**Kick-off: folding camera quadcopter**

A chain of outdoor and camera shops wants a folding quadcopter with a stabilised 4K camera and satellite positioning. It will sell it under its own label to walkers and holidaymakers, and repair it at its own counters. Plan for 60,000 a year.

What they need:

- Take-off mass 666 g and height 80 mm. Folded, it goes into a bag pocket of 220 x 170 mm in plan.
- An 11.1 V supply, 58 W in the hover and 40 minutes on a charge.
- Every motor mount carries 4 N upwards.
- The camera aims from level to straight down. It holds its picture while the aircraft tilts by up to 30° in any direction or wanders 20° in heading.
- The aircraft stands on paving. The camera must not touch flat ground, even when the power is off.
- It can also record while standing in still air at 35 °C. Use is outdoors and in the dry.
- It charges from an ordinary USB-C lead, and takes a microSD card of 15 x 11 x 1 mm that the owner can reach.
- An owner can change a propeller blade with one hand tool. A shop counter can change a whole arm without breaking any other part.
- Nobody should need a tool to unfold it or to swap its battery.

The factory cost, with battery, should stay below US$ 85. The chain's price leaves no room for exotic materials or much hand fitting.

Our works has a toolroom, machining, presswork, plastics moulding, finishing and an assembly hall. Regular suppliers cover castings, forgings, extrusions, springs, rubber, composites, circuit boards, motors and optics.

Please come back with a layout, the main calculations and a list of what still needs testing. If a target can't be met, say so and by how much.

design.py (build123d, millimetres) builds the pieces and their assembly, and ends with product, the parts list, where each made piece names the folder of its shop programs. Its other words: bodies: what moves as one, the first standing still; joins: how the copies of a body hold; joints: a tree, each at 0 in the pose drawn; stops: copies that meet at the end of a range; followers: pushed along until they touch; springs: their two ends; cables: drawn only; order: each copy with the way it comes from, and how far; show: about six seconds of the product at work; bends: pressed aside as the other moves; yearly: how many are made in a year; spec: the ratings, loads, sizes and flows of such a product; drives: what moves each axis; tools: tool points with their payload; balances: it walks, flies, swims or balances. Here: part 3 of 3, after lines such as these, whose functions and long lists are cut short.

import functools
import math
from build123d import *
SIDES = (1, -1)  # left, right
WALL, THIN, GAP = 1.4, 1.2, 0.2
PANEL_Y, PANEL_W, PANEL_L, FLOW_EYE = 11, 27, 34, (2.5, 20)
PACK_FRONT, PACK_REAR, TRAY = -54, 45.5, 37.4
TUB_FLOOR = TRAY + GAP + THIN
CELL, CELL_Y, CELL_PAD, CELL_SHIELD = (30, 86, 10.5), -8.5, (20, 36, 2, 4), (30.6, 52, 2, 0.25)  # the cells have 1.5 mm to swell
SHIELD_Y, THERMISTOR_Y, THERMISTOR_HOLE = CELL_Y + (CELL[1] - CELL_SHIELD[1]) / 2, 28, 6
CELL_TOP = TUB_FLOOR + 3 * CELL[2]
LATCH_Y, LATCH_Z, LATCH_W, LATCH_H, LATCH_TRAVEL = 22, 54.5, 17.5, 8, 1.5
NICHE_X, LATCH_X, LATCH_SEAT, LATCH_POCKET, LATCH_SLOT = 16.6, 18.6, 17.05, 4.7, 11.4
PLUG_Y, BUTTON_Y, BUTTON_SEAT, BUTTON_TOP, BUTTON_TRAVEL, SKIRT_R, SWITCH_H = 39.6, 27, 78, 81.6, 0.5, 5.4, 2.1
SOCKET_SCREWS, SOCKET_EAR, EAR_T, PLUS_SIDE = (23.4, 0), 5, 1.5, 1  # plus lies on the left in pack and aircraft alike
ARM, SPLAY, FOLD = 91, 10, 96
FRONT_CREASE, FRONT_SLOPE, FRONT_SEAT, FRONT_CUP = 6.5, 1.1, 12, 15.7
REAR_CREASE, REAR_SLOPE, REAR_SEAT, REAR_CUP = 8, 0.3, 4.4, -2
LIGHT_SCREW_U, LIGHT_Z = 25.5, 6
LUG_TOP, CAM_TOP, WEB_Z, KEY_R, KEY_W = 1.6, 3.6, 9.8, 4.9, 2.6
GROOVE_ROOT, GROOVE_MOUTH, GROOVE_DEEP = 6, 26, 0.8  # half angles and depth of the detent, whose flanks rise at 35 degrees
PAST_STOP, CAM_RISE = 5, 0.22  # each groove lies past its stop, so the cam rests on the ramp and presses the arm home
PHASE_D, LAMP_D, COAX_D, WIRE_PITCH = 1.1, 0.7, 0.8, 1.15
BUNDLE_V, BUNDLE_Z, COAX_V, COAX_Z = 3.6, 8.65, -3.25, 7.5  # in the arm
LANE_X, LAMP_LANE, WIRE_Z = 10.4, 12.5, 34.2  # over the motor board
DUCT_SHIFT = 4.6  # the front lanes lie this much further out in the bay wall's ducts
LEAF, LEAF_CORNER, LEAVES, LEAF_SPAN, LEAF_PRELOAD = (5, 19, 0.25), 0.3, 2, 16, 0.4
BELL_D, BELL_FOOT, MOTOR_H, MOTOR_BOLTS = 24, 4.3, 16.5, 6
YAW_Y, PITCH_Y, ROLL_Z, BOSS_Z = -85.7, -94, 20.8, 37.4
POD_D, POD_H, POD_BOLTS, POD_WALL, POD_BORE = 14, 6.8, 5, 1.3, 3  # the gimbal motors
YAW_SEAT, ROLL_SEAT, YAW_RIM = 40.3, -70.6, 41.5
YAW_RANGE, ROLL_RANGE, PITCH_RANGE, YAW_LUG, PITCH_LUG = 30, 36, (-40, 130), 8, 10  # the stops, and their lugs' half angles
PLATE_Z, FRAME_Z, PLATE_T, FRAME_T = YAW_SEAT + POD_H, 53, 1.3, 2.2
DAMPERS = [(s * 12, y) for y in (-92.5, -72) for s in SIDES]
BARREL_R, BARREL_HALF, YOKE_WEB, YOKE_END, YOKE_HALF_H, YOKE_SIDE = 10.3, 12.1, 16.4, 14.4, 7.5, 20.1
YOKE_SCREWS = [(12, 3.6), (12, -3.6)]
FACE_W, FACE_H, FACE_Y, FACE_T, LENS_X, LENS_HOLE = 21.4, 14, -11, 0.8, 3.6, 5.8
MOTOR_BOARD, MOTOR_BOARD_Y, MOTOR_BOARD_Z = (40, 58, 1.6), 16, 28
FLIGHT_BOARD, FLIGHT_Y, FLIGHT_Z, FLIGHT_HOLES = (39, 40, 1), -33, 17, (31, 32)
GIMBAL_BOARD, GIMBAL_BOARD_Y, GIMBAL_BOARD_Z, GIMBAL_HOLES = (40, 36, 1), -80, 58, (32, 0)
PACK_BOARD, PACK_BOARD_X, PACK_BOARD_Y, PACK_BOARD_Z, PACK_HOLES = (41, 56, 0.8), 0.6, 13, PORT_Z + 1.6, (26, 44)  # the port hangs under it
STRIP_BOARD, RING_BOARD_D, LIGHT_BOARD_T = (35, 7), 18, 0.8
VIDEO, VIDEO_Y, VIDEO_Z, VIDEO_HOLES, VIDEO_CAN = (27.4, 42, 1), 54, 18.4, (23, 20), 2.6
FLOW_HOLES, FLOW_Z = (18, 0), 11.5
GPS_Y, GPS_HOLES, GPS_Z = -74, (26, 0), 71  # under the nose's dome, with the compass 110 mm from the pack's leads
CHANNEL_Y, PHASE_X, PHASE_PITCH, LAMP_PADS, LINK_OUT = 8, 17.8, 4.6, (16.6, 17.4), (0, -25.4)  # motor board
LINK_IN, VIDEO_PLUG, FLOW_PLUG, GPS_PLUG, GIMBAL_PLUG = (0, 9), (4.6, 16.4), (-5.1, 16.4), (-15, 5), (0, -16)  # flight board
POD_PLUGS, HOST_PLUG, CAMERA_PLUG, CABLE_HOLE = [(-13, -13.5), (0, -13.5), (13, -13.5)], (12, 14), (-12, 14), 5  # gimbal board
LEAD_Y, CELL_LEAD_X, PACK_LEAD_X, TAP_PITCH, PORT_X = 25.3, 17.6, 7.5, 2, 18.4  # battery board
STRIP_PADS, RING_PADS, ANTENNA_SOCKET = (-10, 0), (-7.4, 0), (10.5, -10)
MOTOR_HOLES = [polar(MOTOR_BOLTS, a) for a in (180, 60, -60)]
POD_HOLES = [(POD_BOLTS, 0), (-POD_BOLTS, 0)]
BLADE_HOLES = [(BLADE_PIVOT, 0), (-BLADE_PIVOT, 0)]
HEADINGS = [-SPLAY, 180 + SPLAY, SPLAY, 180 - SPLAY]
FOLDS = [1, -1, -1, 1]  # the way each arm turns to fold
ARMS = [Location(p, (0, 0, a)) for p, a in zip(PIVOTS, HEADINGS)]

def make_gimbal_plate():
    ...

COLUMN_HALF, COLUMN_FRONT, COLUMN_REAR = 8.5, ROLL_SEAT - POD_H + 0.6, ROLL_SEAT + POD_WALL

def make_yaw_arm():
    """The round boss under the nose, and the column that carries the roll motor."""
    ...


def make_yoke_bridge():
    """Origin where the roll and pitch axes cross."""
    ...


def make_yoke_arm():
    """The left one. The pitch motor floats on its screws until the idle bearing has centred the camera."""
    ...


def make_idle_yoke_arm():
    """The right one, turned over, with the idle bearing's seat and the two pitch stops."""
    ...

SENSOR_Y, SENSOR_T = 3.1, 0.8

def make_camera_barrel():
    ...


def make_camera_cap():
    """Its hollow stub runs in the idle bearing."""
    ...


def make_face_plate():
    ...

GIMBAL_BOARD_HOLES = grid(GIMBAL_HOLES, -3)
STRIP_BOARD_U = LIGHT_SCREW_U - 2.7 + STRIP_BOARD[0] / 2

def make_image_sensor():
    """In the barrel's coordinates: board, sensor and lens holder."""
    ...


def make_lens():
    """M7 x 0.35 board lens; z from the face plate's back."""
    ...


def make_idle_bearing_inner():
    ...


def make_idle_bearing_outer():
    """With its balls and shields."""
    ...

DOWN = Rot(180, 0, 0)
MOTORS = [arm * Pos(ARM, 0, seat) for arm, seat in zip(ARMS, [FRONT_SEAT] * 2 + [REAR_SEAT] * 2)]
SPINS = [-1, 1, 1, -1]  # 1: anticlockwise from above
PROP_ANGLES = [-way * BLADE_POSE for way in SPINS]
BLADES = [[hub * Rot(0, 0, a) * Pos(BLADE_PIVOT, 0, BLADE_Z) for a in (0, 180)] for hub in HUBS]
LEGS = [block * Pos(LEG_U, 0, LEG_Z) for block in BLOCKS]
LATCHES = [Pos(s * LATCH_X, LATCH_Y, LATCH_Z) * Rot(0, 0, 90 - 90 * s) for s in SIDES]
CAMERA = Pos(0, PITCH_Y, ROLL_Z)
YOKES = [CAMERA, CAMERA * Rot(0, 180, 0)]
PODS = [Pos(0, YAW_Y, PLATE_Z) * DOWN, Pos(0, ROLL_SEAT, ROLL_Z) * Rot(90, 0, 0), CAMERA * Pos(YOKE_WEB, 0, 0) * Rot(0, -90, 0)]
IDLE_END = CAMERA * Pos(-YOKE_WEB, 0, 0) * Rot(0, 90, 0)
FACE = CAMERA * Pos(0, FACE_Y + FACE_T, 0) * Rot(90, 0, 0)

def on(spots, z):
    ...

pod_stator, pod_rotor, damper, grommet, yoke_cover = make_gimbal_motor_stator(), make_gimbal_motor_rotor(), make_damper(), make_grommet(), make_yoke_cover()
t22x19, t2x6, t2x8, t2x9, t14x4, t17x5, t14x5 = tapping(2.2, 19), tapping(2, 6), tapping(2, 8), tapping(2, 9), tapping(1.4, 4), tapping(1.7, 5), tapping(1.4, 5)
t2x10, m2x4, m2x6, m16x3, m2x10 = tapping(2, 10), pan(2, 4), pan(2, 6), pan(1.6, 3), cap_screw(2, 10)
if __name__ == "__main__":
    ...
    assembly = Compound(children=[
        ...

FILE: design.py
        *[Pos(0, GIMBAL_BOARD_Y, 0) * p * t17x5 for p in on(GIMBAL_BOARD_HOLES, GIMBAL_BOARD_Z + GIMBAL_BOARD[2])],  # Gimbal board screw
        *[p * damper for p in on(DAMPERS, PLATE_Z)],  # Damper
        Location() * make_gimbal_plate(),  # Gimbal plate-1
        *[p * pod_stator for p in PODS],  # Gimbal motor stator
        *[p * pod_rotor for p in PODS],  # Gimbal motor rotor
        *[p * q * DOWN * m16x3 for p, wall in zip(PODS, (PLATE_T, POD_WALL, THIN)) for q in on(POD_HOLES, -wall)],  # Stator screw
        *[p * q * m16x3 for p in PODS for q in on(POD_HOLES, POD_H + POD_WALL)],  # Rotor screw
        Location() * make_yaw_arm(),  # Yaw arm-1
        CAMERA * make_yoke_bridge(),  # Yoke bridge-1
        YOKES[0] * make_yoke_arm(),  # Yoke arm-1
        YOKES[1] * make_idle_yoke_arm(),  # Idle yoke arm-1
        IDLE_END * make_idle_bearing_outer(),  # Idle bearing outer-1
        IDLE_END * make_idle_bearing_inner(),  # Idle bearing inner-1
        *[p * Pos(YOKE_WEB + THIN, y, z) * Rot(0, 90, 0) * t14x5 for p in YOKES for y, z in YOKE_SCREWS],  # Yoke screw
        *[p * yoke_cover for p in YOKES],  # Yoke cover
        CAMERA * make_camera_barrel(),  # Camera barrel-1
        CAMERA * make_camera_cap(),  # Camera cap-1
        CAMERA * make_image_sensor(),  # Image sensor-1
        FACE * Pos(LENS_X, 0, 0) * make_lens(),  # Lens-1
        FACE * make_face_plate(),  # Face plate-1
    ])


# ---------------------------------------------------------------- The product

GREY, DARK = "#55575b plastic", "#2a2a2e plastic"
CORNERS = ["front left", "front right", "rear left", "rear right"]
ARM_NAMES = [f"{corner.capitalize()} arm-1" for corner in CORNERS]
BLADE_NAMES = [[f"{hand} blade-{n}" for n in pair] for hand, pair in (("Clockwise", (1, 2)), ("Anticlockwise", (1, 2)), ("Anticlockwise", (3, 4)), ("Clockwise", (3, 4)))]
MOTOR = "brushless outrunner motor 1906, 1400 KV, 11.1 V 60 W, shaft 2"  # at full thrust; in the hover it takes 17 W, loses 4, and runs 20 K warm in its own downwash
POD = "brushless gimbal motor 1103, 5 V 1 W, hollow shaft with a 3 bore, with Hall sensors"
BEARING = "ball bearing MR85ZZ, 5 x 8 x 2.5"
CONNECTOR = "blade connector, 5 ways, 25 A"
UP, UNDER = [0, 0, 1], [0, 0, -1]


def made(name, material, finish, folder=None, **more):
    return {name: {"folder": folder or name.lower().replace(" ", "_"), "material": material, "finish": finish, **more}}


def bought(name, what, **more):
    return {name: {"bought": what, **more}}


def tapped(spots, d, pitch, start, end):
    return [{"male": False, "d": d, "pitch": pitch, "from": [x, y, start], "to": [x, y, end]} for x, y in spots]


def some(name, count, group=0):
    """The names of the group's copies, where each group has count."""
    return [f"{name}-{group * count + k + 1}" for k in range(count)]


def at(place, x=0.0, y=0.0, z=0.0):
    return [round(v, 3) for v in (place * Pos(x, y, z)).position]


def way(place, x=0.0, y=0.0, z=0.0):
    return [round(v, 5) for v in (place * Pos(x, y, z)).position - place.position]


def put(names, side=None, travel=30, **more):
    return {"put": [names] if isinstance(names, str) else names, **({"from": side, "travel": travel} if side else {}), **more}


PIECES = {
    **made("Lower shell", "PC-ABS", GREY), **made("Upper shell", "PC-ABS", GREY), **made("Nose window", "PC", "#101014 plastic"),
    **made("Sensor panel", "PC-ABS", GREY), **made("Skid", "TPU", "#3a3a3e plastic"), **made("Bay wall", "PC-ABS", GREY),
    **made("Battery cap", "PC-ABS V0", GREY), **made("Battery tub", "PC-ABS V0", GREY), **made("Battery latch", "acetal (POM)", GREY),
    **made("Latch spring", "stainless steel 304", "stainless steel"), **made("Power button", "PC-ABS V0", GREY), **made("Cell pad", "foam", "black foam"),
    **made("Cell shield", "PET", "black plastic"), **made("Arm wire grip", "TPE", "black rubber"), **made("Board wire grip", "TPE", "black rubber"),
    **{name: piece for arm in ARM_NAMES for name, piece in made(arm[:-2], "PA6-GF30", GREY).items()}, **made("Arm cover", "PA6-GF30", GREY),
    **made("Detent cam", "acetal (POM)", "white plastic"), **made("Hinge spring", "spring steel", "steel"), **made("Hinge pin", "free-cutting steel 11SMnPb30", "nickel"),
    **made("Light strip", "PC", "white plastic"), **made("Light ring", "PC", "white plastic"), **made("Foot cap", "PC-ABS", GREY),
    **made("Leg block", "PC-ABS", GREY), **made("Right leg block", "PC-ABS", GREY), **made("Leg", "PC-ABS", GREY), **made("Leg cover", "PC-ABS", GREY), **made("Foot pad", "TPU", "#4a4b4f plastic"),
    **made("Leg spring", "stainless spring steel 301", "stainless steel", flexible=True),
    **made("Hub base", "PA6-GF30", "#3a3a3e plastic"), **made("Hub cap", "PA6-GF30", "#3a3a3e plastic"),
    **made("Clockwise blade", "PA6-GF30", DARK), **made("Anticlockwise blade", "PA6-GF30", DARK),
    **made("Gimbal frame", "PC-ABS", DARK), **made("Gimbal plate", "PA6-GF30", DARK), **made("Yaw arm", "PC-ABS", GREY), **made("Yoke bridge", "PC-ABS", GREY),
    **made("Yoke arm", "PC-ABS", GREY), **made("Idle yoke arm", "PC-ABS", GREY), **made("Yoke cover", "PC-ABS", GREY), **made("Camera barrel", "PC-ABS", GREY), **made("Camera cap", "PC-ABS", GREY),
    **made("Face plate", "PC", "#101014 plastic"), **made("Heat sink", "aluminium A380", "aluminium"),
    **{name: piece for board in ("Motor", "Flight", "Gimbal", "Battery", "Front light", "Rear light") for name, piece in made(f"{board} board", "FR4", "green").items()},
    **bought("Motor base", MOTOR, material="aluminium", finish="black anodised", grams=2.6, threads=tapped(MOTOR_HOLES, 2, 0.4, 0, 3.4)),
    **bought("Motor stator", MOTOR, material="copper on silicon steel", finish="copper", grams=9.2),
    **bought("Motor bearing", MOTOR, material="bearing steel", finish="steel", grams=0.2),
    **bought("Motor bell", MOTOR, material="aluminium and steel", finish="polished aluminium", grams=10.8, threads=tapped(BLADE_HOLES, 2, 0.4, MOTOR_H, 12.2)),
    **bought("Gimbal motor stator", POD, material="copper on silicon steel", finish="black anodised", grams=2.2, threads=tapped(POD_HOLES, 1.6, 0.35, 0, 1.9)),
    **bought("Gimbal motor rotor", POD, material="aluminium and steel", finish="black anodised", grams=2, threads=tapped(POD_HOLES, 1.6, 0.35, POD_H, 4.8)),
    **bought("Damper", "silicone damper ball 6.4 x 9.2", material="silicone", finish="black rubber", grams=0.2),
    **bought("Grommet", "silicone grommet M2, for a 3.5 hole", material="silicone", finish="blue rubber", grams=0.1),
    **bought("Image sensor", "4K camera module 3.3 V 0.6 W, with inertial sensor and M7 lens holder", material="FR4", finish="black plastic", grams=2,
             threads=[{"male": False, "d": 7, "pitch": 0.35, "from": [LENS_X, -5, 0], "to": [LENS_X, SENSOR_Y - 1, 0]}]),
    **bought("Lens", "board lens M7 x 0.35, 55 degrees diagonal", material="glass", finish="#1a1830 glass", grams=1.2, threads=[{"male": True, "d": 7, "pitch": 0.35, "from": [0, 0, -3], "to": [0, 0, -10.5]}]),
    **bought("Video module", "4K video and 5 GHz radio module 5 V 3 W, with microSD slot", material="FR4", finish="tin", grams=13),
    **bought("Thermal pad", "thermal pad 17 x 24 x 0.5", material="silicone", finish="blue rubber", grams=0.6),
    **bought("Flow module", "optical flow camera module 3.3 V 0.1 W", material="FR4", finish="black plastic", grams=2),
    **bought("Satellite module", "GPS and GLONASS receiver module with compass, 18 mm patch, 5 V 0.2 W", material="ceramic", finish="#c9b79c ceramic", grams=10),
    **bought("Antenna", "5 GHz printed dipole antenna 6 x 25, self-adhesive", material="FR4", finish="black plastic", grams=0.4),
    **bought("Cell", "lithium polymer pouch cell 10.5 x 30 x 86, 3.7 V, 3500 mAh", material="foil", finish="aluminium", grams=60),
    **bought("Cell thermistor", "NTC thermistor 10k, with leads", material="epoxy", finish="black plastic", grams=0.1),
    **bought("Battery plug", f"{CONNECTOR}, plug", material="brass in PA6", finish="black plastic", grams=2.5),
    **bought("Battery socket", f"{CONNECTOR}, socket", material="brass in PA6", finish="black plastic", grams=2),
    **bought("Hinge shim", "self-adhesive polyester shim washer 8.2 x 12 x 0.3", material="PET", finish="black plastic", grams=0.03),
    **bought("Snap ring", "round wire snap ring DIN 7993 A4", material="spring steel", finish="steel", grams=0.05, flexible=True),
    **bought("Idle bearing outer", BEARING, material="bearing steel", finish="steel", grams=0.25), **bought("Idle bearing inner", BEARING, material="bearing steel", finish="steel", grams=0.1),
    # The M2 and M1.6 screws come with a patch of thread locker, which is not drawn
    **bought("Leg pin", "ISO2338 2x20"), **bought("Hinge screw", "TAPPING 2.2x19"), **bought("Shell screw", "TAPPING 2x8"), **bought("Flight board screw", "TAPPING 2x9"),
    **bought("Video screw", "TAPPING 2x10"), **bought("Satellite screw", "TAPPING 2x6"), **bought("Frame screw", "TAPPING 2x8"),
    **{f"{use} screw": {"bought": "TAPPING 1.7x5"} for use in ("Flow module", "Battery board", "Socket", "Cover", "Front light", "Gimbal board")},
    **bought("Rear light screw", "TAPPING 1.4x4"), **bought("Yoke screw", "TAPPING 1.4x5"), **bought("Stator screw", "ISO7045 M1.6x3"), **bought("Rotor screw", "ISO7045 M1.6x3"),
    **bought("Front motor screw", "ISO7045 M2x4"), **bought("Rear motor screw", "ISO7045 M2x4"), **bought("Leg block screw", "ISO7045 M2x6"), **bought("Blade screw", "ISO4762 M2x10"),
}

bodies, joints, joins, stops, followers, springs, drives, bends, arm_steps, hinge_steps, prop_steps = {"frame": ["Lower shell-1"]}, *[[] for _ in range(10)]

for k, corner in enumerate(CORNERS):
    n, arm, place = k + 1, f"{corner} arm", ARMS[k]
    motor = [f"Motor base-{n}", f"Motor stator-{n}", *some("Motor bearing", 2, k)]
    joins += [[f"Arm wire grip-{n}", ARM_NAMES[k], "glue"], [f"Board wire grip-{n}", "Motor board-1", "glue"],
              [f"Hinge shim-{n}", "Upper shell-1", "glue"], [f"Snap ring-{n}", f"Hinge pin-{n}", "snap"]]
    bodies[arm] = [ARM_NAMES[k], f"Arm wire grip-{n}", f"Arm cover-{n}", *some("Cover screw", 2, k), *motor]
    bodies[f"{corner} cam"] = [f"Detent cam-{n}"]
    bodies[f"{corner} rotor"] = [f"Motor bell-{n}", f"Hub base-{n}", f"Hub cap-{n}", *some("Blade screw", 2, k)]
    in_line = (HEADINGS[k] - PROP_ANGLES[k] + 90) % 180 - 90
    joints += [
        {"name": f"{corner} fold", "type": "hinge", "on": "frame", "moves": arm, "at": at(place), "axis": [0, 0, FOLDS[k]], "range": [0, FOLD],
         "after": {f"{corner} rotor": in_line * SPINS[k]}, "holds_by": [f"Detent cam-{n}", "Lower shell-1"]},
        {"name": f"{corner} detent", "type": "slide", "on": arm, "moves": f"{corner} cam", "at": at(place, z=CAM_TOP), "axis": UP, "range": [0, GROOVE_DEEP - CAM_RISE + 0.05]},
        {"name": f"{corner} rotor", "type": "hinge", "on": arm, "moves": f"{corner} rotor", "at": at(MOTORS[k], z=MOTOR_H / 2), "axis": [0, 0, SPINS[k]]}]
    followers.append({"joint": f"{corner} detent", "between": [f"Detent cam-{n}", "Lower shell-1"], "toward": -1})
    springs.append({"copy": f"Hinge spring-{n}", "from": [f"{corner} cam", at(place, z=CAM_TOP)], "to": [arm, at(place, z=WEB_Z)]})
    stops += [{"joint": f"{corner} fold", "at": end, "between": [ARM_NAMES[k], "Lower shell-1"]} for end in (0, FOLD)]
    # Hover: 1.5 N at 5,700 rpm and 0.021 N m. Full thrust: 3.3 N at 8,500 rpm and 0.046 N m
    drives.append({"joint": f"{corner} rotor", "by": [f"Motor stator-{n}", f"Motor bell-{n}"], "rated": 0.025, "peak": 0.05, "speed": 51000, "brake": False})
    for b, name in enumerate(BLADE_NAMES[k]):
        bodies[f"{corner} blade {b + 1}"] = [name]  # free on its shoulder: spinning holds it out and flat, with 45 N in the hover
        joints.append({"name": f"{corner} blade {b + 1}", "type": "hinge", "on": f"{corner} rotor", "moves": f"{corner} blade {b + 1}", "at": at(BLADES[k][b]), "axis": UP, "range": [-90, 90], "holds_by": "load"})
        stops += [{"joint": f"{corner} blade {b + 1}", "at": end, "between": [name, f"Hub cap-{n}"]} for end in (-90, 90)]
    steps = [put(ARM_NAMES[k]), *[put(f"{name}-{n}", UNDER) for name in ("Hinge spring", "Detent cam", "Hinge pin")], put(f"Snap ring-{n}", UP), put([*motor, f"Motor bell-{n}"], UP)]
    if k < 2:
        leg = [f"Leg-{n}", f"Leg cover-{n}", f"Foot pad-{n}", f"Antenna-{n}"]
        block, leaves = ("Leg block-1", "Right leg block-1")[k], some("Leg spring", LEAVES, k)
        bodies[f"{corner} leg"] = leg
        bodies[arm] += [f"{name}-{n}" for name in ("Light strip", "Front light board", "Front light screw", "Leg block screw", "Leg pin")] + [block, *leaves, *some("Front motor screw", 2, k)]
        joints.append({"name": f"{corner} leg", "type": "hinge", "on": arm, "moves": f"{corner} leg", "at": at(LEGS[k]), "axis": way(place, y=1), "range": [0, 90], "lifted": True,
                       "holds_by": [leaves[0], f"Leg-{n}"]})
        stops += [{"joint": f"{corner} leg", "at": 0, "between": [f"Leg-{n}", block]}, {"joint": f"{corner} leg", "at": 90, "between": [f"Leg-{n}", ARM_NAMES[k]]}]
        bends += [[leaf, f"Leg-{n}"] for leaf in leaves]
        joins += [[f"Light strip-{n}", ARM_NAMES[k], "glue"], [f"Leg cover-{n}", f"Leg-{n}", "weld"], [f"Antenna-{n}", f"Leg-{n}", "glue"]]
        outward = way(place, x=1)
        arm_steps += [{"group": f"{corner} leg", "steps": [put(leg[0]), put(leg[3], outward), put(leg[2], outward), put(leg[1], outward)]},
                      {"group": f"{corner} leg hinge", "steps": [put(block), put(leaves[1], path=[[0, 0, -LEAF_PRELOAD], way(place, y=25)]), put(leaves[0], way(place, y=1), 25),
                                                                 put(f"@{corner} leg", UNDER), put(f"Leg pin-{n}", way(place, y=1), 25)]}]
        steps += [put(some("Front motor screw", 2, k), UNDER), put(f"@{corner} leg hinge", UNDER), put(f"Leg block screw-{n}", UNDER, 70),
                  put(f"Light strip-{n}", UNDER), put(f"Front light board-{n}", UP), put(f"Front light screw-{n}", UP)]
    else:
        m = k - 1
        bodies[arm] += [f"{name}-{m}" for name in ("Light ring", "Foot cap", "Rear light board", "Rear light screw")] + some("Rear motor screw", 3, m - 1)
        joins += [[f"Foot cap-{m}", f"Light ring-{m}", "glue"], [f"Light ring-{m}", ARM_NAMES[k], "glue"]]
        arm_steps.append({"group": f"{corner} foot", "steps": [put(f"Foot cap-{m}"), put(f"Rear light board-{m}", UP), put(f"Rear light screw-{m}", UP)]})
        steps += [put(some("Rear motor screw", 3, m - 1), UNDER), put(f"Light ring-{m}", UNDER), put(f"@{corner} foot", UNDER)]
    arm_steps.append({"group": arm, "steps": [*steps, put(f"Arm wire grip-{n}", UP), put(f"Arm cover-{n}", UP), put(some("Cover screw", 2, k), UP)]})
    hinge_steps.append(put(f"@{arm}", UP, 60))
    prop_steps += [put(f"Hub base-{n}", UP), put(BLADE_NAMES[k], UP), put(f"Hub cap-{n}", UP), put(some("Blade screw", 2, k), UP)]

bodies["battery"] = ["Battery cap-1", "Battery tub-1", *some("Cell", 3), "Cell shield-1", "Cell thermistor-1", "Cell pad-1", "Battery socket-1", *some("Socket screw", 2),
                     "Battery board-1", *some("Battery board screw", 4), *some("Latch spring", 2)]
bodies["button"] = ["Power button-1"]  # the dome of the board's switch lifts it again
joints.append({"name": "battery", "type": "slide", "on": "frame", "moves": "battery", "at": [0, 0, TRAY], "axis": UP, "range": [0, 45], "comes_out": True,
               "after": {"left latch": LATCH_TRAVEL, "right latch": LATCH_TRAVEL}, "holds_by": ["Battery latch-1", "Upper shell-1"]})  # both latches hold it
joints.append({"name": "power button", "type": "slide", "on": "battery", "moves": "button", "at": [0, BUTTON_Y, BUTTON_SEAT], "axis": UNDER, "range": [0, BUTTON_TRAVEL], "holds_by": "hand"})
stops += [{"joint": "power button", "at": end, "between": ["Power button-1", part]} for end, part in ((0, "Battery cap-1"), (BUTTON_TRAVEL, "Battery board-1"))]
for k, side in enumerate(("left", "right")):
    bodies[f"{side} latch"] = [f"Battery latch-{k + 1}"]
    joints.append({"name": f"{side} latch", "type": "slide", "on": "battery", "moves": f"{side} latch", "at": at(LATCHES[k]), "axis": way(LATCHES[k], x=-1), "range": [0, LATCH_TRAVEL]})
    springs.append({"copy": f"Latch spring-{k + 1}", "from": ["battery", at(LATCHES[k], LATCH_SEAT - LATCH_X)], "to": [f"{side} latch", at(LATCHES[k], LATCH_POCKET)]})
    stops += [{"joint": f"{side} latch", "at": end, "between": [f"Battery latch-{k + 1}", part]} for end, part in ((0, "Battery cap-1"), (LATCH_TRAVEL, "Battery tub-1"))]

# The gimbal's plate floats on its dampers and the flight board on its grommets; both count as frame
bodies["yaw"] = ["Yaw arm-1", "Gimbal motor rotor-1", *some("Rotor screw", 2, 0), "Gimbal motor stator-2", *some("Stator screw", 2, 1)]
bodies["yoke"] = ["Yoke bridge-1", "Gimbal motor rotor-2", *some("Rotor screw", 2, 1), "Yoke arm-1", "Idle yoke arm-1", "Idle bearing outer-1",
                  *some("Yoke screw", 4), *some("Yoke cover", 2), "Gimbal motor stator-3", *some("Stator screw", 2, 2)]
bodies["camera"] = ["Camera barrel-1", "Gimbal motor rotor-3", *some("Rotor screw", 2, 2), "Camera cap-1", "Idle bearing inner-1", "Image sensor-1", "Lens-1", "Face plate-1"]
for k, (name, base, moves, axis, limits) in enumerate((("yaw", "frame", "yaw", UP, [-YAW_RANGE, YAW_RANGE]), ("roll", "yaw", "yoke", [0, 1, 0], [-ROLL_RANGE, ROLL_RANGE]), ("pitch", "yoke", "camera", [1, 0, 0], list(PITCH_RANGE)))):
    joints.append({"name": f"gimbal {name}", "type": "hinge", "on": base, "moves": moves, "at": at(PODS[k], z=POD_H / 2), "axis": axis, "range": limits})
    drives.append({"joint": f"gimbal {name}", "by": [f"Gimbal motor stator-{k + 1}", f"Gimbal motor rotor-{k + 1}"], "rated": 0.002, "peak": 0.003, "speed": 100, "brake": False})
# At power-up each axis finds its zero against its stops
stops += [{"joint": "gimbal yaw", "at": s * YAW_RANGE, "between": ["Yaw arm-1", "Gimbal plate-1"]} for s in SIDES]
stops += [{"joint": "gimbal roll", "at": s * ROLL_RANGE, "between": [part, "Yaw arm-1"]} for s, part in zip(SIDES, ("Idle yoke arm-1", "Yoke arm-1"))]
stops += [{"joint": "gimbal pitch", "at": end, "between": ["Camera cap-1", "Idle yoke arm-1"]} for end in PITCH_RANGE]

# On the window, panel, light strips and rings, foot caps, yoke covers, shims, cells and pads the glue is double-sided tape, which peels off for service
joins += [["Nose window-1", "Upper shell-1", "glue"], ["Sensor panel-1", "Lower shell-1", "glue"], *[[name, "Lower shell-1", "snap"] for name in some("Skid", 2)],
          ["Battery plug-1", "Motor board-1", "solder"], ["Thermal pad-1", "Video module-1", "glue"], ["Battery cap-1", "Battery tub-1", "weld"], ["Cell thermistor-1", "Cell-3", "glue"],
          ["Cell-1", "Battery tub-1", "glue"], ["Cell-2", "Cell-1", "glue"], ["Cell-3", "Cell-2", "glue"], ["Cell shield-1", "Cell-3", "glue"], ["Cell pad-1", "Cell shield-1", "glue"],
          *[[name, part, "snap"] for name in some("Damper", 4) for part in ("Gimbal plate-1", "Gimbal frame-1")],
          ["Idle bearing outer-1", "Idle yoke arm-1", "press"], ["Idle bearing inner-1", "Camera cap-1", "press"], ["Image sensor-1", "Camera barrel-1", "glue"],
          ["Yoke cover-1", "Yoke arm-1", "glue"], ["Yoke cover-2", "Idle yoke arm-1", "glue"], ["Camera cap-1", "Camera barrel-1", "glue"], ["Face plate-1", "Camera barrel-1", "glue"]]

LEFT, RIGHT, AHEAD, BEHIND = [1, 0, 0], [-1, 0, 0], [0, -1, 0], [0, 1, 0]
order = [
    {"group": "tub", "steps": [put("Battery tub-1"), put("Battery socket-1", UP, 40), put(some("Socket screw", 2), UP, 40),
                               *[put(name, UP, 40) for name in [*some("Cell", 3), "Cell shield-1", "Cell thermistor-1", "Cell pad-1"]]]},
    {"group": "battery", "steps": [put("Battery cap-1"), put("Power button-1", UNDER, 40), put("Battery board-1", path=[[-1.2, 0, 0], [0, 0, -40]]), put(some("Battery board screw", 4), UNDER, 40),
                                   *[put(f"Battery latch-{k + 1}", path=[way(LATCHES[k], x=-6), [0, 0, -20]]) for k in range(2)],
                                   *[put(f"Latch spring-{k + 1}", path=[way(LATCHES[k], x=-7), [0, 0, -30]]) for k in range(2)], put("@tub", UNDER, 37)]},
    {"group": "camera", "steps": [put("Camera barrel-1"), put(["Gimbal motor stator-3", "Gimbal motor rotor-3"], LEFT), put(some("Rotor screw", 2, 2), RIGHT),
                                  put("Image sensor-1", RIGHT), put("Lens-1", AHEAD), put("Face plate-1", AHEAD), put("Camera cap-1", RIGHT)]},
    {"group": "idle arm", "steps": [put("Idle yoke arm-1"), put(["Idle bearing outer-1", "Idle bearing inner-1"], LEFT)]},
    {"group": "yoke", "steps": [put("Yoke bridge-1"), put(["Gimbal motor stator-2", "Gimbal motor rotor-2"], BEHIND), put(some("Rotor screw", 2, 1), AHEAD),
                                put("Yoke arm-1", LEFT), put(some("Yoke screw", 2, 0), LEFT), put("@camera", RIGHT, 45), put("@idle arm", RIGHT),
                                put(some("Yoke screw", 2, 1), RIGHT), put(some("Stator screw", 2, 2), LEFT), put("Yoke cover-1", LEFT), put("Yoke cover-2", RIGHT)]},
    {"group": "gimbal", "steps": [put("Yaw arm-1"), put(["Gimbal motor stator-1", "Gimbal motor rotor-1"], UP), put(some("Rotor screw", 2, 0), UNDER),
                                  put("@yoke", AHEAD, 40), put(some("Stator screw", 2, 1), BEHIND)]},
    {"group": "gimbal mount", "steps": [put("Gimbal plate-1"), put(some("Damper", 4), UP), put("Gimbal frame-1", UP)]},
    *arm_steps,
    {"group": "flight board", "steps": [put("Flight board-1"), put(some("Grommet", 4), UP)]},
    {"group": "motor board", "steps": [put("Motor board-1"), put(["Battery plug-1", *some("Board wire grip", 4)], UP)]},
    {"group": "upper shell", "steps": [put("Upper shell-1"), put("Satellite module-1", UNDER, 70), put(some("Satellite screw", 2), UNDER, 70), put(some("Hinge shim", 4), UNDER, 70)]},
    {"group": "aircraft", "steps": [
        put("Lower shell-1"), put(["Sensor panel-1", *some("Skid", 2)], UNDER),
        *[put(names, UP, 60) for names in ("Flow module-1", some("Flow module screw", 2), "Video module-1", "Thermal pad-1", "Heat sink-1", some("Video screw", 4), "@flight board",
                                           some("Flight board screw", 4), "Bay wall-1", "@gimbal mount", some("Frame screw", 4))],
        put("@gimbal", UNDER, 50), *[put(names, UP) for names in (some("Stator screw", 2, 0), "Gimbal board-1", some("Gimbal board screw", 2))],
        *hinge_steps, put("@motor board", UP, 60),  # the antennas and the camera are plugged in before it; the arms' leads are then soldered to its top
        put("@upper shell", UP, 80), put(some("Hinge screw", 4), UNDER, 70), put(some("Shell screw", 4), UP, 60), put("Nose window-1", AHEAD), *prop_steps]},
    put("@battery"), put("@aircraft", UNDER, 55, aside={f"Battery latch-{k + 1}": way(LATCHES[k], x=-LATCH_TRAVEL) for k in range(2)})]

def lead(d, finish, *runs):
    """A cable through runs of (body, place, corners), with each corner bent round 3.2 diameters."""
    corners = [(body, (place * Pos(*p)).position) for body, place, points in runs for p in points]
    headings = [(b - a).normalized() for (_, a), (_, b) in zip(corners, corners[1:])]
    through = [(*corners[0], headings[0])]
    for (body, p), before, after in zip(corners[1:], headings, headings[1:]):
        reach = max(3.2 * d * math.tan(math.radians(before.get_angle(after)) / 2), d)
        through += [(body, p - before * reach, before), (body, p + after * reach, after)]
    through.append((*corners[-1], headings[-1]))
    return {"d": d, "finish": finish, "through": [[body, [round(v, 2) for v in p], [round(v, 3) for v in heading]] for body, p, heading in through]}


def flipped(points, x=1, y=1):
    return [(x * a, y * b, c) for a, b, c in points]


HERE = Location()
BOARD_TOP, LOW_Z, PLUG_H = MOTOR_BOARD_Z + MOTOR_BOARD[2], 25.6, 4.3
FLIGHT_TOP, GIMBAL_TOP = FLIGHT_Z + FLIGHT_BOARD[2], GIMBAL_BOARD_Z + GIMBAL_BOARD[2]
NOTCH_U, LEAD_U, DUCT_ROWS, HINGE_WAY = 9.2, ARM - 9.1, (-57.9, -60.5), [(33, 70.5), (19.3, 68.3)]

# - Pack rail, 11.1 V, 21 A peak and 7 A in the hover: three cells, the battery board (30 A fuse, protection, button), socket, plug, motor board.
#   The button wakes the protection chip, and then shuts or opens the pack's switches, which cut every drive and the data line. A thermistor lies on the top cell.
#   A three-cell charger takes 5 V, 2 A from USB-C and gives 0.75 A up to 12.6 V. The pack's leads are looped, so that the cap stands 36 mm off the tub for soldering.
# - 5 V, 2 A: the motor board's converter. It feeds the lights, and through the twelve-way link the flight board, gimbal board, video and satellite modules.
# - 3.3 V, 0.6 A: one regulator on the flight board (gyroscope, barometer, flow module) and one on the gimbal board (Hall sensors, the camera's inertial sensor).
# - Rotor motors, at full thrust 5 A from the pack and 7 A in the leads: a controller, six 30 A transistors and a shunt that limits them to 7 A, each on
#   the motor board; three silicone wires of 0.2 mm2, gripped in the arm and at the board, with a loop at the hinge between. They have no brake, and back EMF gives the angle.
# - Lights, 50 mA each: a transistor for the front pair and one for the rear pair on the motor board; two wires through each arm.
# - Gimbal motors, 0.2 A, and their Hall sensors: three DRV8838 (1.8 A) each on the gimbal board; seven loose wires of 0.23 each, through the hollow shafts.
# - Camera: 21 micro-coaxial wires of 0.23 to the video module, and four wires to the gimbal board. All the gimbal's leads end in plugs of 0.35 pitch on paddles
#   of 2.4 x 1.2, which pass the 3 mm shafts endwise. The 39 wires fill a third of the yaw shaft.
# - Antennas: a coaxial cable from each leg to the video module, with a loop in the leg that gives 10 mm for the fold.
# - Satellite, flow and video modules and the gimbal board: a lead each to a serial port of the flight board.
cables = []
for k, corner in enumerate(CORNERS):
    s, end, arm, place = SIDES[k % 2], -1 if k < 2 else 1, f"{corner} arm", ARMS[k]
    base, seat = place.position.Z, FRONT_SEAT if k < 2 else REAR_SEAT

    def in_arm(*points):
        return arm, place, flipped(points, y=FOLDS[k])

    def to_board(z, lane, *points):
        """From the hinge's pocket into the body: in front down the bay wall's duct, behind up over the video module."""
        (x0, y0), (x1, y1) = HINGE_WAY
        duct = lane + DUCT_SHIFT
        inside = [(x1, -y1, base + z - 2), (duct, DUCT_ROWS[0], 46), (duct, DUCT_ROWS[0], WIRE_Z), (duct, -30, WIRE_Z), (lane, -16, WIRE_Z)] if k < 2 else [
            (lane + 6.5, y1, base + z + 1), (lane + 5.5, 57, WIRE_Z), (lane, 47, WIRE_Z)]
        return "frame", HERE, flipped([(x0, end * y0, base + z), *inside, *points], s)

    for j, colour in zip((-1, 0, 1), ("black rubber", "#202024 rubber", "#303036 rubber")):
        z, low, lane = BUNDLE_Z + WIRE_PITCH * j, 9.2 if k < 2 else 6, LANE_X - WIRE_PITCH * j
        y = MOTOR_BOARD_Y + end * (CHANNEL_Y - PHASE_PITCH * j)
        cables.append(lead(PHASE_D, colour, in_arm((LEAD_U, 1.2 * j, seat + 5), (LEAD_U, 1.2 * j, low), (74, 1.2 * j, low), (65, BUNDLE_V, z), (19, BUNDLE_V, z), (NOTCH_U, 2.6, z), (NOTCH_U, 10, z)),
                           to_board(z, lane, (lane, y + end * 6.5, WIRE_Z), (PHASE_X, y, WIRE_Z), (PHASE_X, y, BOARD_TOP))))
    for j, colour in zip(SIDES, ("#2c2024 rubber", "black rubber")):
        z, x, y = 11.4 + 0.4 * j, LAMP_PADS[0] + j, MOTOR_BOARD_Y + end * LAMP_PADS[1]
        u = STRIP_BOARD_U + STRIP_PADS[0]
        lamp = [(u, j, LIGHT_Z + LIGHT_BOARD_T), (u, j, z - 0.3)] if k < 2 else [
            (ARM + RING_PADS[0], j, REAR_CUP + 0.1), (ARM - 8.85, j, 0.4), (ARM - 8.85, 0.6 * j, 5.05), (74, 3.6 + 0.4 * j, 5.05), (50, 3.6 + 0.4 * j, 5.05), (36, 2.2, z)]
        cables.append(lead(LAMP_D, colour, in_arm(*lamp, (24, BUNDLE_V, z), (16, BUNDLE_V, z), (NOTCH_U, 2.6, z), (NOTCH_U, 10, z)),
                           to_board(z, LAMP_LANE, (LAMP_LANE, y + end * 2.6, WIRE_Z), (x, y, WIRE_Z), (x, y, BOARD_TOP))))
    if k < 2:
        (x0, y0), (x1, y1) = HINGE_WAY
        cables.append(lead(COAX_D, "black rubber", (f"{corner} leg", LEGS[k], [(5.9, -2.7, -31), (5.9, -2.7, -43.8), (5.9, 2.7, -43.8), (5.9, 2.7, -24), (6.3, 0, -18), (6.3, 0, -7.5)]),
                           in_arm((ARM + 8.7, 0, 0.5), (ARM + 6.8, 0, 3.2), (ARM + 6.8, COAX_V, 8.45), (ARM - 8, COAX_V, 8.45), (ARM - 13, COAX_V, 9.2), (65, COAX_V, COAX_Z), (18, COAX_V, COAX_Z), (NOTCH_U, -2.2, 6.5), (NOTCH_U, 10, 6.5)),
                           ("frame", HERE, flipped([(x0, -y0, base + 6.5), (x1, -y1, base + 4.5), (18, DUCT_ROWS[1], 46), (18, DUCT_ROWS[1], LOW_Z), (ANTENNA_SOCKET[0], -20, LOW_Z),
                                                    *[(ANTENNA_SOCKET[0], VIDEO_Y + ANTENNA_SOCKET[1], z) for z in (LOW_Z, VIDEO_Z + 2.3)]], s))))


def socket_on_flight(spot, z):
    return spot[0], FLIGHT_Y + spot[1], z


def socket_on_gimbal(spot, z):
    return spot[0], GIMBAL_BOARD_Y + spot[1], z


SIDE_Z, OVER_Z, LOOP_Z = FLIGHT_TOP + 1.5, GIMBAL_TOP + PLUG_H + 3, GPS_Z - 6.8
cables += [lead(0.8, "black rubber", ("frame", HERE, points)) for points in (
    [(0, MOTOR_BOARD_Y + LINK_OUT[1] - 2.6, BOARD_TOP + 1.5), socket_on_flight(LINK_IN, BOARD_TOP + 1.5), socket_on_flight(LINK_IN, FLIGHT_TOP + PLUG_H)],
    [(VIDEO_PLUG[0], FLIGHT_Y + VIDEO_PLUG[1] + 2.6, SIDE_Z), (VIDEO_PLUG[0], 14, SIDE_Z), (3, 25, VIDEO_Z + 2.3), (3, VIDEO_Y - 20, VIDEO_Z + 2.3)],
    [(FLOW_PLUG[0], FLIGHT_Y + FLOW_PLUG[1] + 2.6, SIDE_Z), (-2, FLOW_EYE[1] - 4.3, SIDE_Z), (-2, FLOW_EYE[1] - 4.3, FLOW_Z + 3.6)],
    [socket_on_flight(GPS_PLUG, FLIGHT_TOP + PLUG_H), socket_on_flight(GPS_PLUG, LOW_Z + 1), (-16.8, DUCT_ROWS[1], LOW_Z + 1), (-16.8, DUCT_ROWS[1], LOOP_Z),
     (-16.8, -93, LOOP_Z), (-5, -93, LOOP_Z), (0, GPS_Y + 8, LOOP_Z), (0, GPS_Y + 8, GPS_Z - 4)],  # with 55 mm of loop for closing the shells
    [socket_on_gimbal(HOST_PLUG, GIMBAL_TOP + PLUG_H), socket_on_gimbal(HOST_PLUG, OVER_Z), (15, DUCT_ROWS[1], OVER_Z), (15, DUCT_ROWS[1], LOW_Z), (13, -53, LOW_Z),
     socket_on_flight(GIMBAL_PLUG, LOW_Z), socket_on_flight(GIMBAL_PLUG, FLIGHT_TOP + PLUG_H)])]

STRAND, UNDER_COVER, GROOVE_Z, SLIM_Z = 0.7, YOKE_WEB + THIN + 0.72, YAW_SEAT - 0.9, GIMBAL_TOP + 1
LANE, LAYER = 0.75, 0.38  # the strands lie three by two in the shafts, and side by side under the yoke's covers


def through_yoke(s, z, x, layer):
    return "yoke", CAMERA, [(s * UNDER_COVER, 0, z), (s * UNDER_COVER, 11.9, z), (x, 11.9, layer)]


def through_yaw(x, layer):
    behind = COLUMN_REAR + 2.2 - layer
    return "yaw", HERE, [(x, behind, ROLL_Z + layer), (x, behind, GROOVE_Z - layer), (x, YAW_Y - layer, GROOVE_Z - layer)]


def up_to(spot, x, y):
    return "frame", HERE, [(x, YAW_Y + y, SLIM_Z + 2.6), socket_on_gimbal(spot, SLIM_Z + 2.6), socket_on_gimbal(spot, SLIM_Z)]


def from_sensor(row, x, layer):
    z = (row - 1.5) * LANE
    return ("camera", CAMERA, [(-6, SENSOR_Y, z), (-6, 0, z)]), through_yoke(-1, z, x, layer), through_yaw(x, layer)


def to_video(x):
    return "frame", HERE, [(x, YAW_Y + LAYER, 56.3), (x - 15, DUCT_ROWS[1], 56.3), (x - 15, DUCT_ROWS[1], LOW_Z), (x - 7, -40, LOW_Z), (x - 7, 20, LOW_Z),
                           (x - 3, 28, VIDEO_Z + 2.3), (x - 3, VIDEO_Y - 20, VIDEO_Z + 2.3)]


cables += [lead(STRAND, "black rubber", *runs) for runs in (
    [("frame", HERE, [(-1.4, YAW_Y, PLATE_Z)]), up_to(POD_PLUGS[0], -1.4, 0)],
    [("yaw", HERE, [(0, ROLL_SEAT, ROLL_Z + LAYER)]), through_yaw(0, LAYER), up_to(POD_PLUGS[1], 0, -LAYER)],
    [("yoke", CAMERA, [(YOKE_WEB - 0.6, 0, 0)]), through_yoke(1, 0, LANE, LAYER), through_yaw(LANE, LAYER), up_to(POD_PLUGS[2], LANE, -LAYER)],
    [*from_sensor(3, -LANE, LAYER), up_to(CAMERA_PLUG, -LANE, -LAYER)],
    *[[*from_sensor(row, (row - 1) * LANE, -LAYER), to_video((row - 1) * LANE)] for row in range(3)])]

TAB_X, TAB_Y, TABS, SOCKET_TOP = 8, CELL_Y + CELL[1] / 2, [TUB_FLOOR + (k + 0.5) * CELL[2] for k in range(3)], TUB_FLOOR + 8
UPPER_RUN, LOWER_RUN, LOOP_X = 66.5, 54, 17


def from_pad(d, finish, x, *points):
    """A lead from the battery board's row of holes, looped in the room behind the cells."""
    return lead(d, finish, ("battery", HERE, [(PACK_BOARD_X + x, PACK_BOARD_Y + LEAD_Y, PACK_BOARD_Z), *points]))


def zigzag(start, turn, end, y):
    return [(start, y, UPPER_RUN), (turn, y, UPPER_RUN), (turn, y, LOWER_RUN), (end, y, LOWER_RUN)]


cables += [from_pad(1.8, "red rubber", CELL_LEAD_X, (PACK_BOARD_X + CELL_LEAD_X, 38.6, 49), (6, 38.6, 49), (TAB_X - 1, TAB_Y + 1, TABS[2])),
           from_pad(1.8, "black rubber", -CELL_LEAD_X, *zigzag(PACK_BOARD_X - CELL_LEAD_X, 12, -TAB_X, 36.7), (-TAB_X, TAB_Y + 1, TABS[0])),
           from_pad(0.7, "white rubber", 0, *zigzag(PACK_BOARD_X, LOOP_X + 1.5, 0, PLUG_Y), (0, PLUG_Y, SOCKET_TOP))]
for s, colour, y, link in ((PLUS_SIDE, "red rubber", 40.5, TABS[:2]), (-PLUS_SIDE, "black rubber", 42.4, TABS[1:])):
    cables += [from_pad(1.8, colour, s * PACK_LEAD_X, *zigzag(s * PACK_LEAD_X, -s * LOOP_X, s * 4, y), (s * 4, PLUG_Y, SOCKET_TOP)),
               lead(0.2, "nickel", ("battery", HERE, flipped([(TAB_X, TAB_Y, link[0]), (TAB_X, TAB_Y + 1, link[0]), (TAB_X, TAB_Y + 1, link[1]), (TAB_X, TAB_Y, link[1])], s))),
               from_pad(0.7, "white rubber", -2 * s * TAP_PITCH, *flipped([(-4, 35.4, 69.5), (-LOOP_X, 35.4, 69.5), (-LOOP_X, 35.4, 49.5), (3, 35.4, 49.5), (TAB_X, TAB_Y + 0.9, link[1])], s)),
               from_pad(0.4, "black rubber", s * TAP_PITCH, *flipped([(2, 37.7, 48), (0.6, 35, 48), (0.6, 35, CELL_TOP + 0.6), (0.6, THERMISTOR_Y + 2, CELL_TOP + 0.6)], s))]

ROTORS = [f"{corner} rotor" for corner in CORNERS]
LOOKS, TURNS = [(25, 0, -30), (-25, 0, 30), (0, 0, 115), (0, 28, 0), (0, -28, 0), (0, 0, 0)], 720
STOW_ANGLE, BLADE_FOLD = 18, 86
filming = [{"move": {**dict.fromkeys(ROTORS, TURNS * (n + 1)), "gimbal yaw": yaw, "gimbal roll": roll, "gimbal pitch": pitch}, "seconds": 0.7, "steady": True}
           for n, (yaw, roll, pitch) in enumerate(LOOKS)]
packing = [{"move": {name: TURNS * len(LOOKS) + SPINS[k] * (HEADINGS[k] + 90 + STOW_ANGLE * FOLDS[k] - PROP_ANGLES[k]) % 360 for k, name in enumerate(ROTORS)}, "seconds": 0.5},
           {"move": {**{f"{corner} blade {b + 1}": BLADE_FOLD * s for corner in CORNERS for b, s in enumerate(SIDES)}, **{f"{corner} leg": 90 for corner in CORNERS[:2]}}, "seconds": 0.8},
           {"move": {f"{corner} fold": FOLD for corner in CORNERS}, "seconds": 1.2}]
product = {
    "name": "Folding camera quadcopter", "yearly": 60000, "pieces": PIECES, "bodies": bodies, "joins": joins, "joints": joints, "stops": stops,
    "followers": followers, "springs": springs, "bends": bends, "drives": drives, "cables": cables, "order": order, "balances": True,
    "tools": [{"on": "Camera barrel-1", "at": at(FACE, LENS_X), "payload_kg": 0}],
    "show": [*filming, *packing],
    "spec": {"grams": 666, "size": [None, None, 80], "volts": 11.1, "watts": 58, "run_hours": 0.67,
             "loads": [{"on": name, "newtons": 4, "way": UP} for name in some("Motor base", 4)]},
}
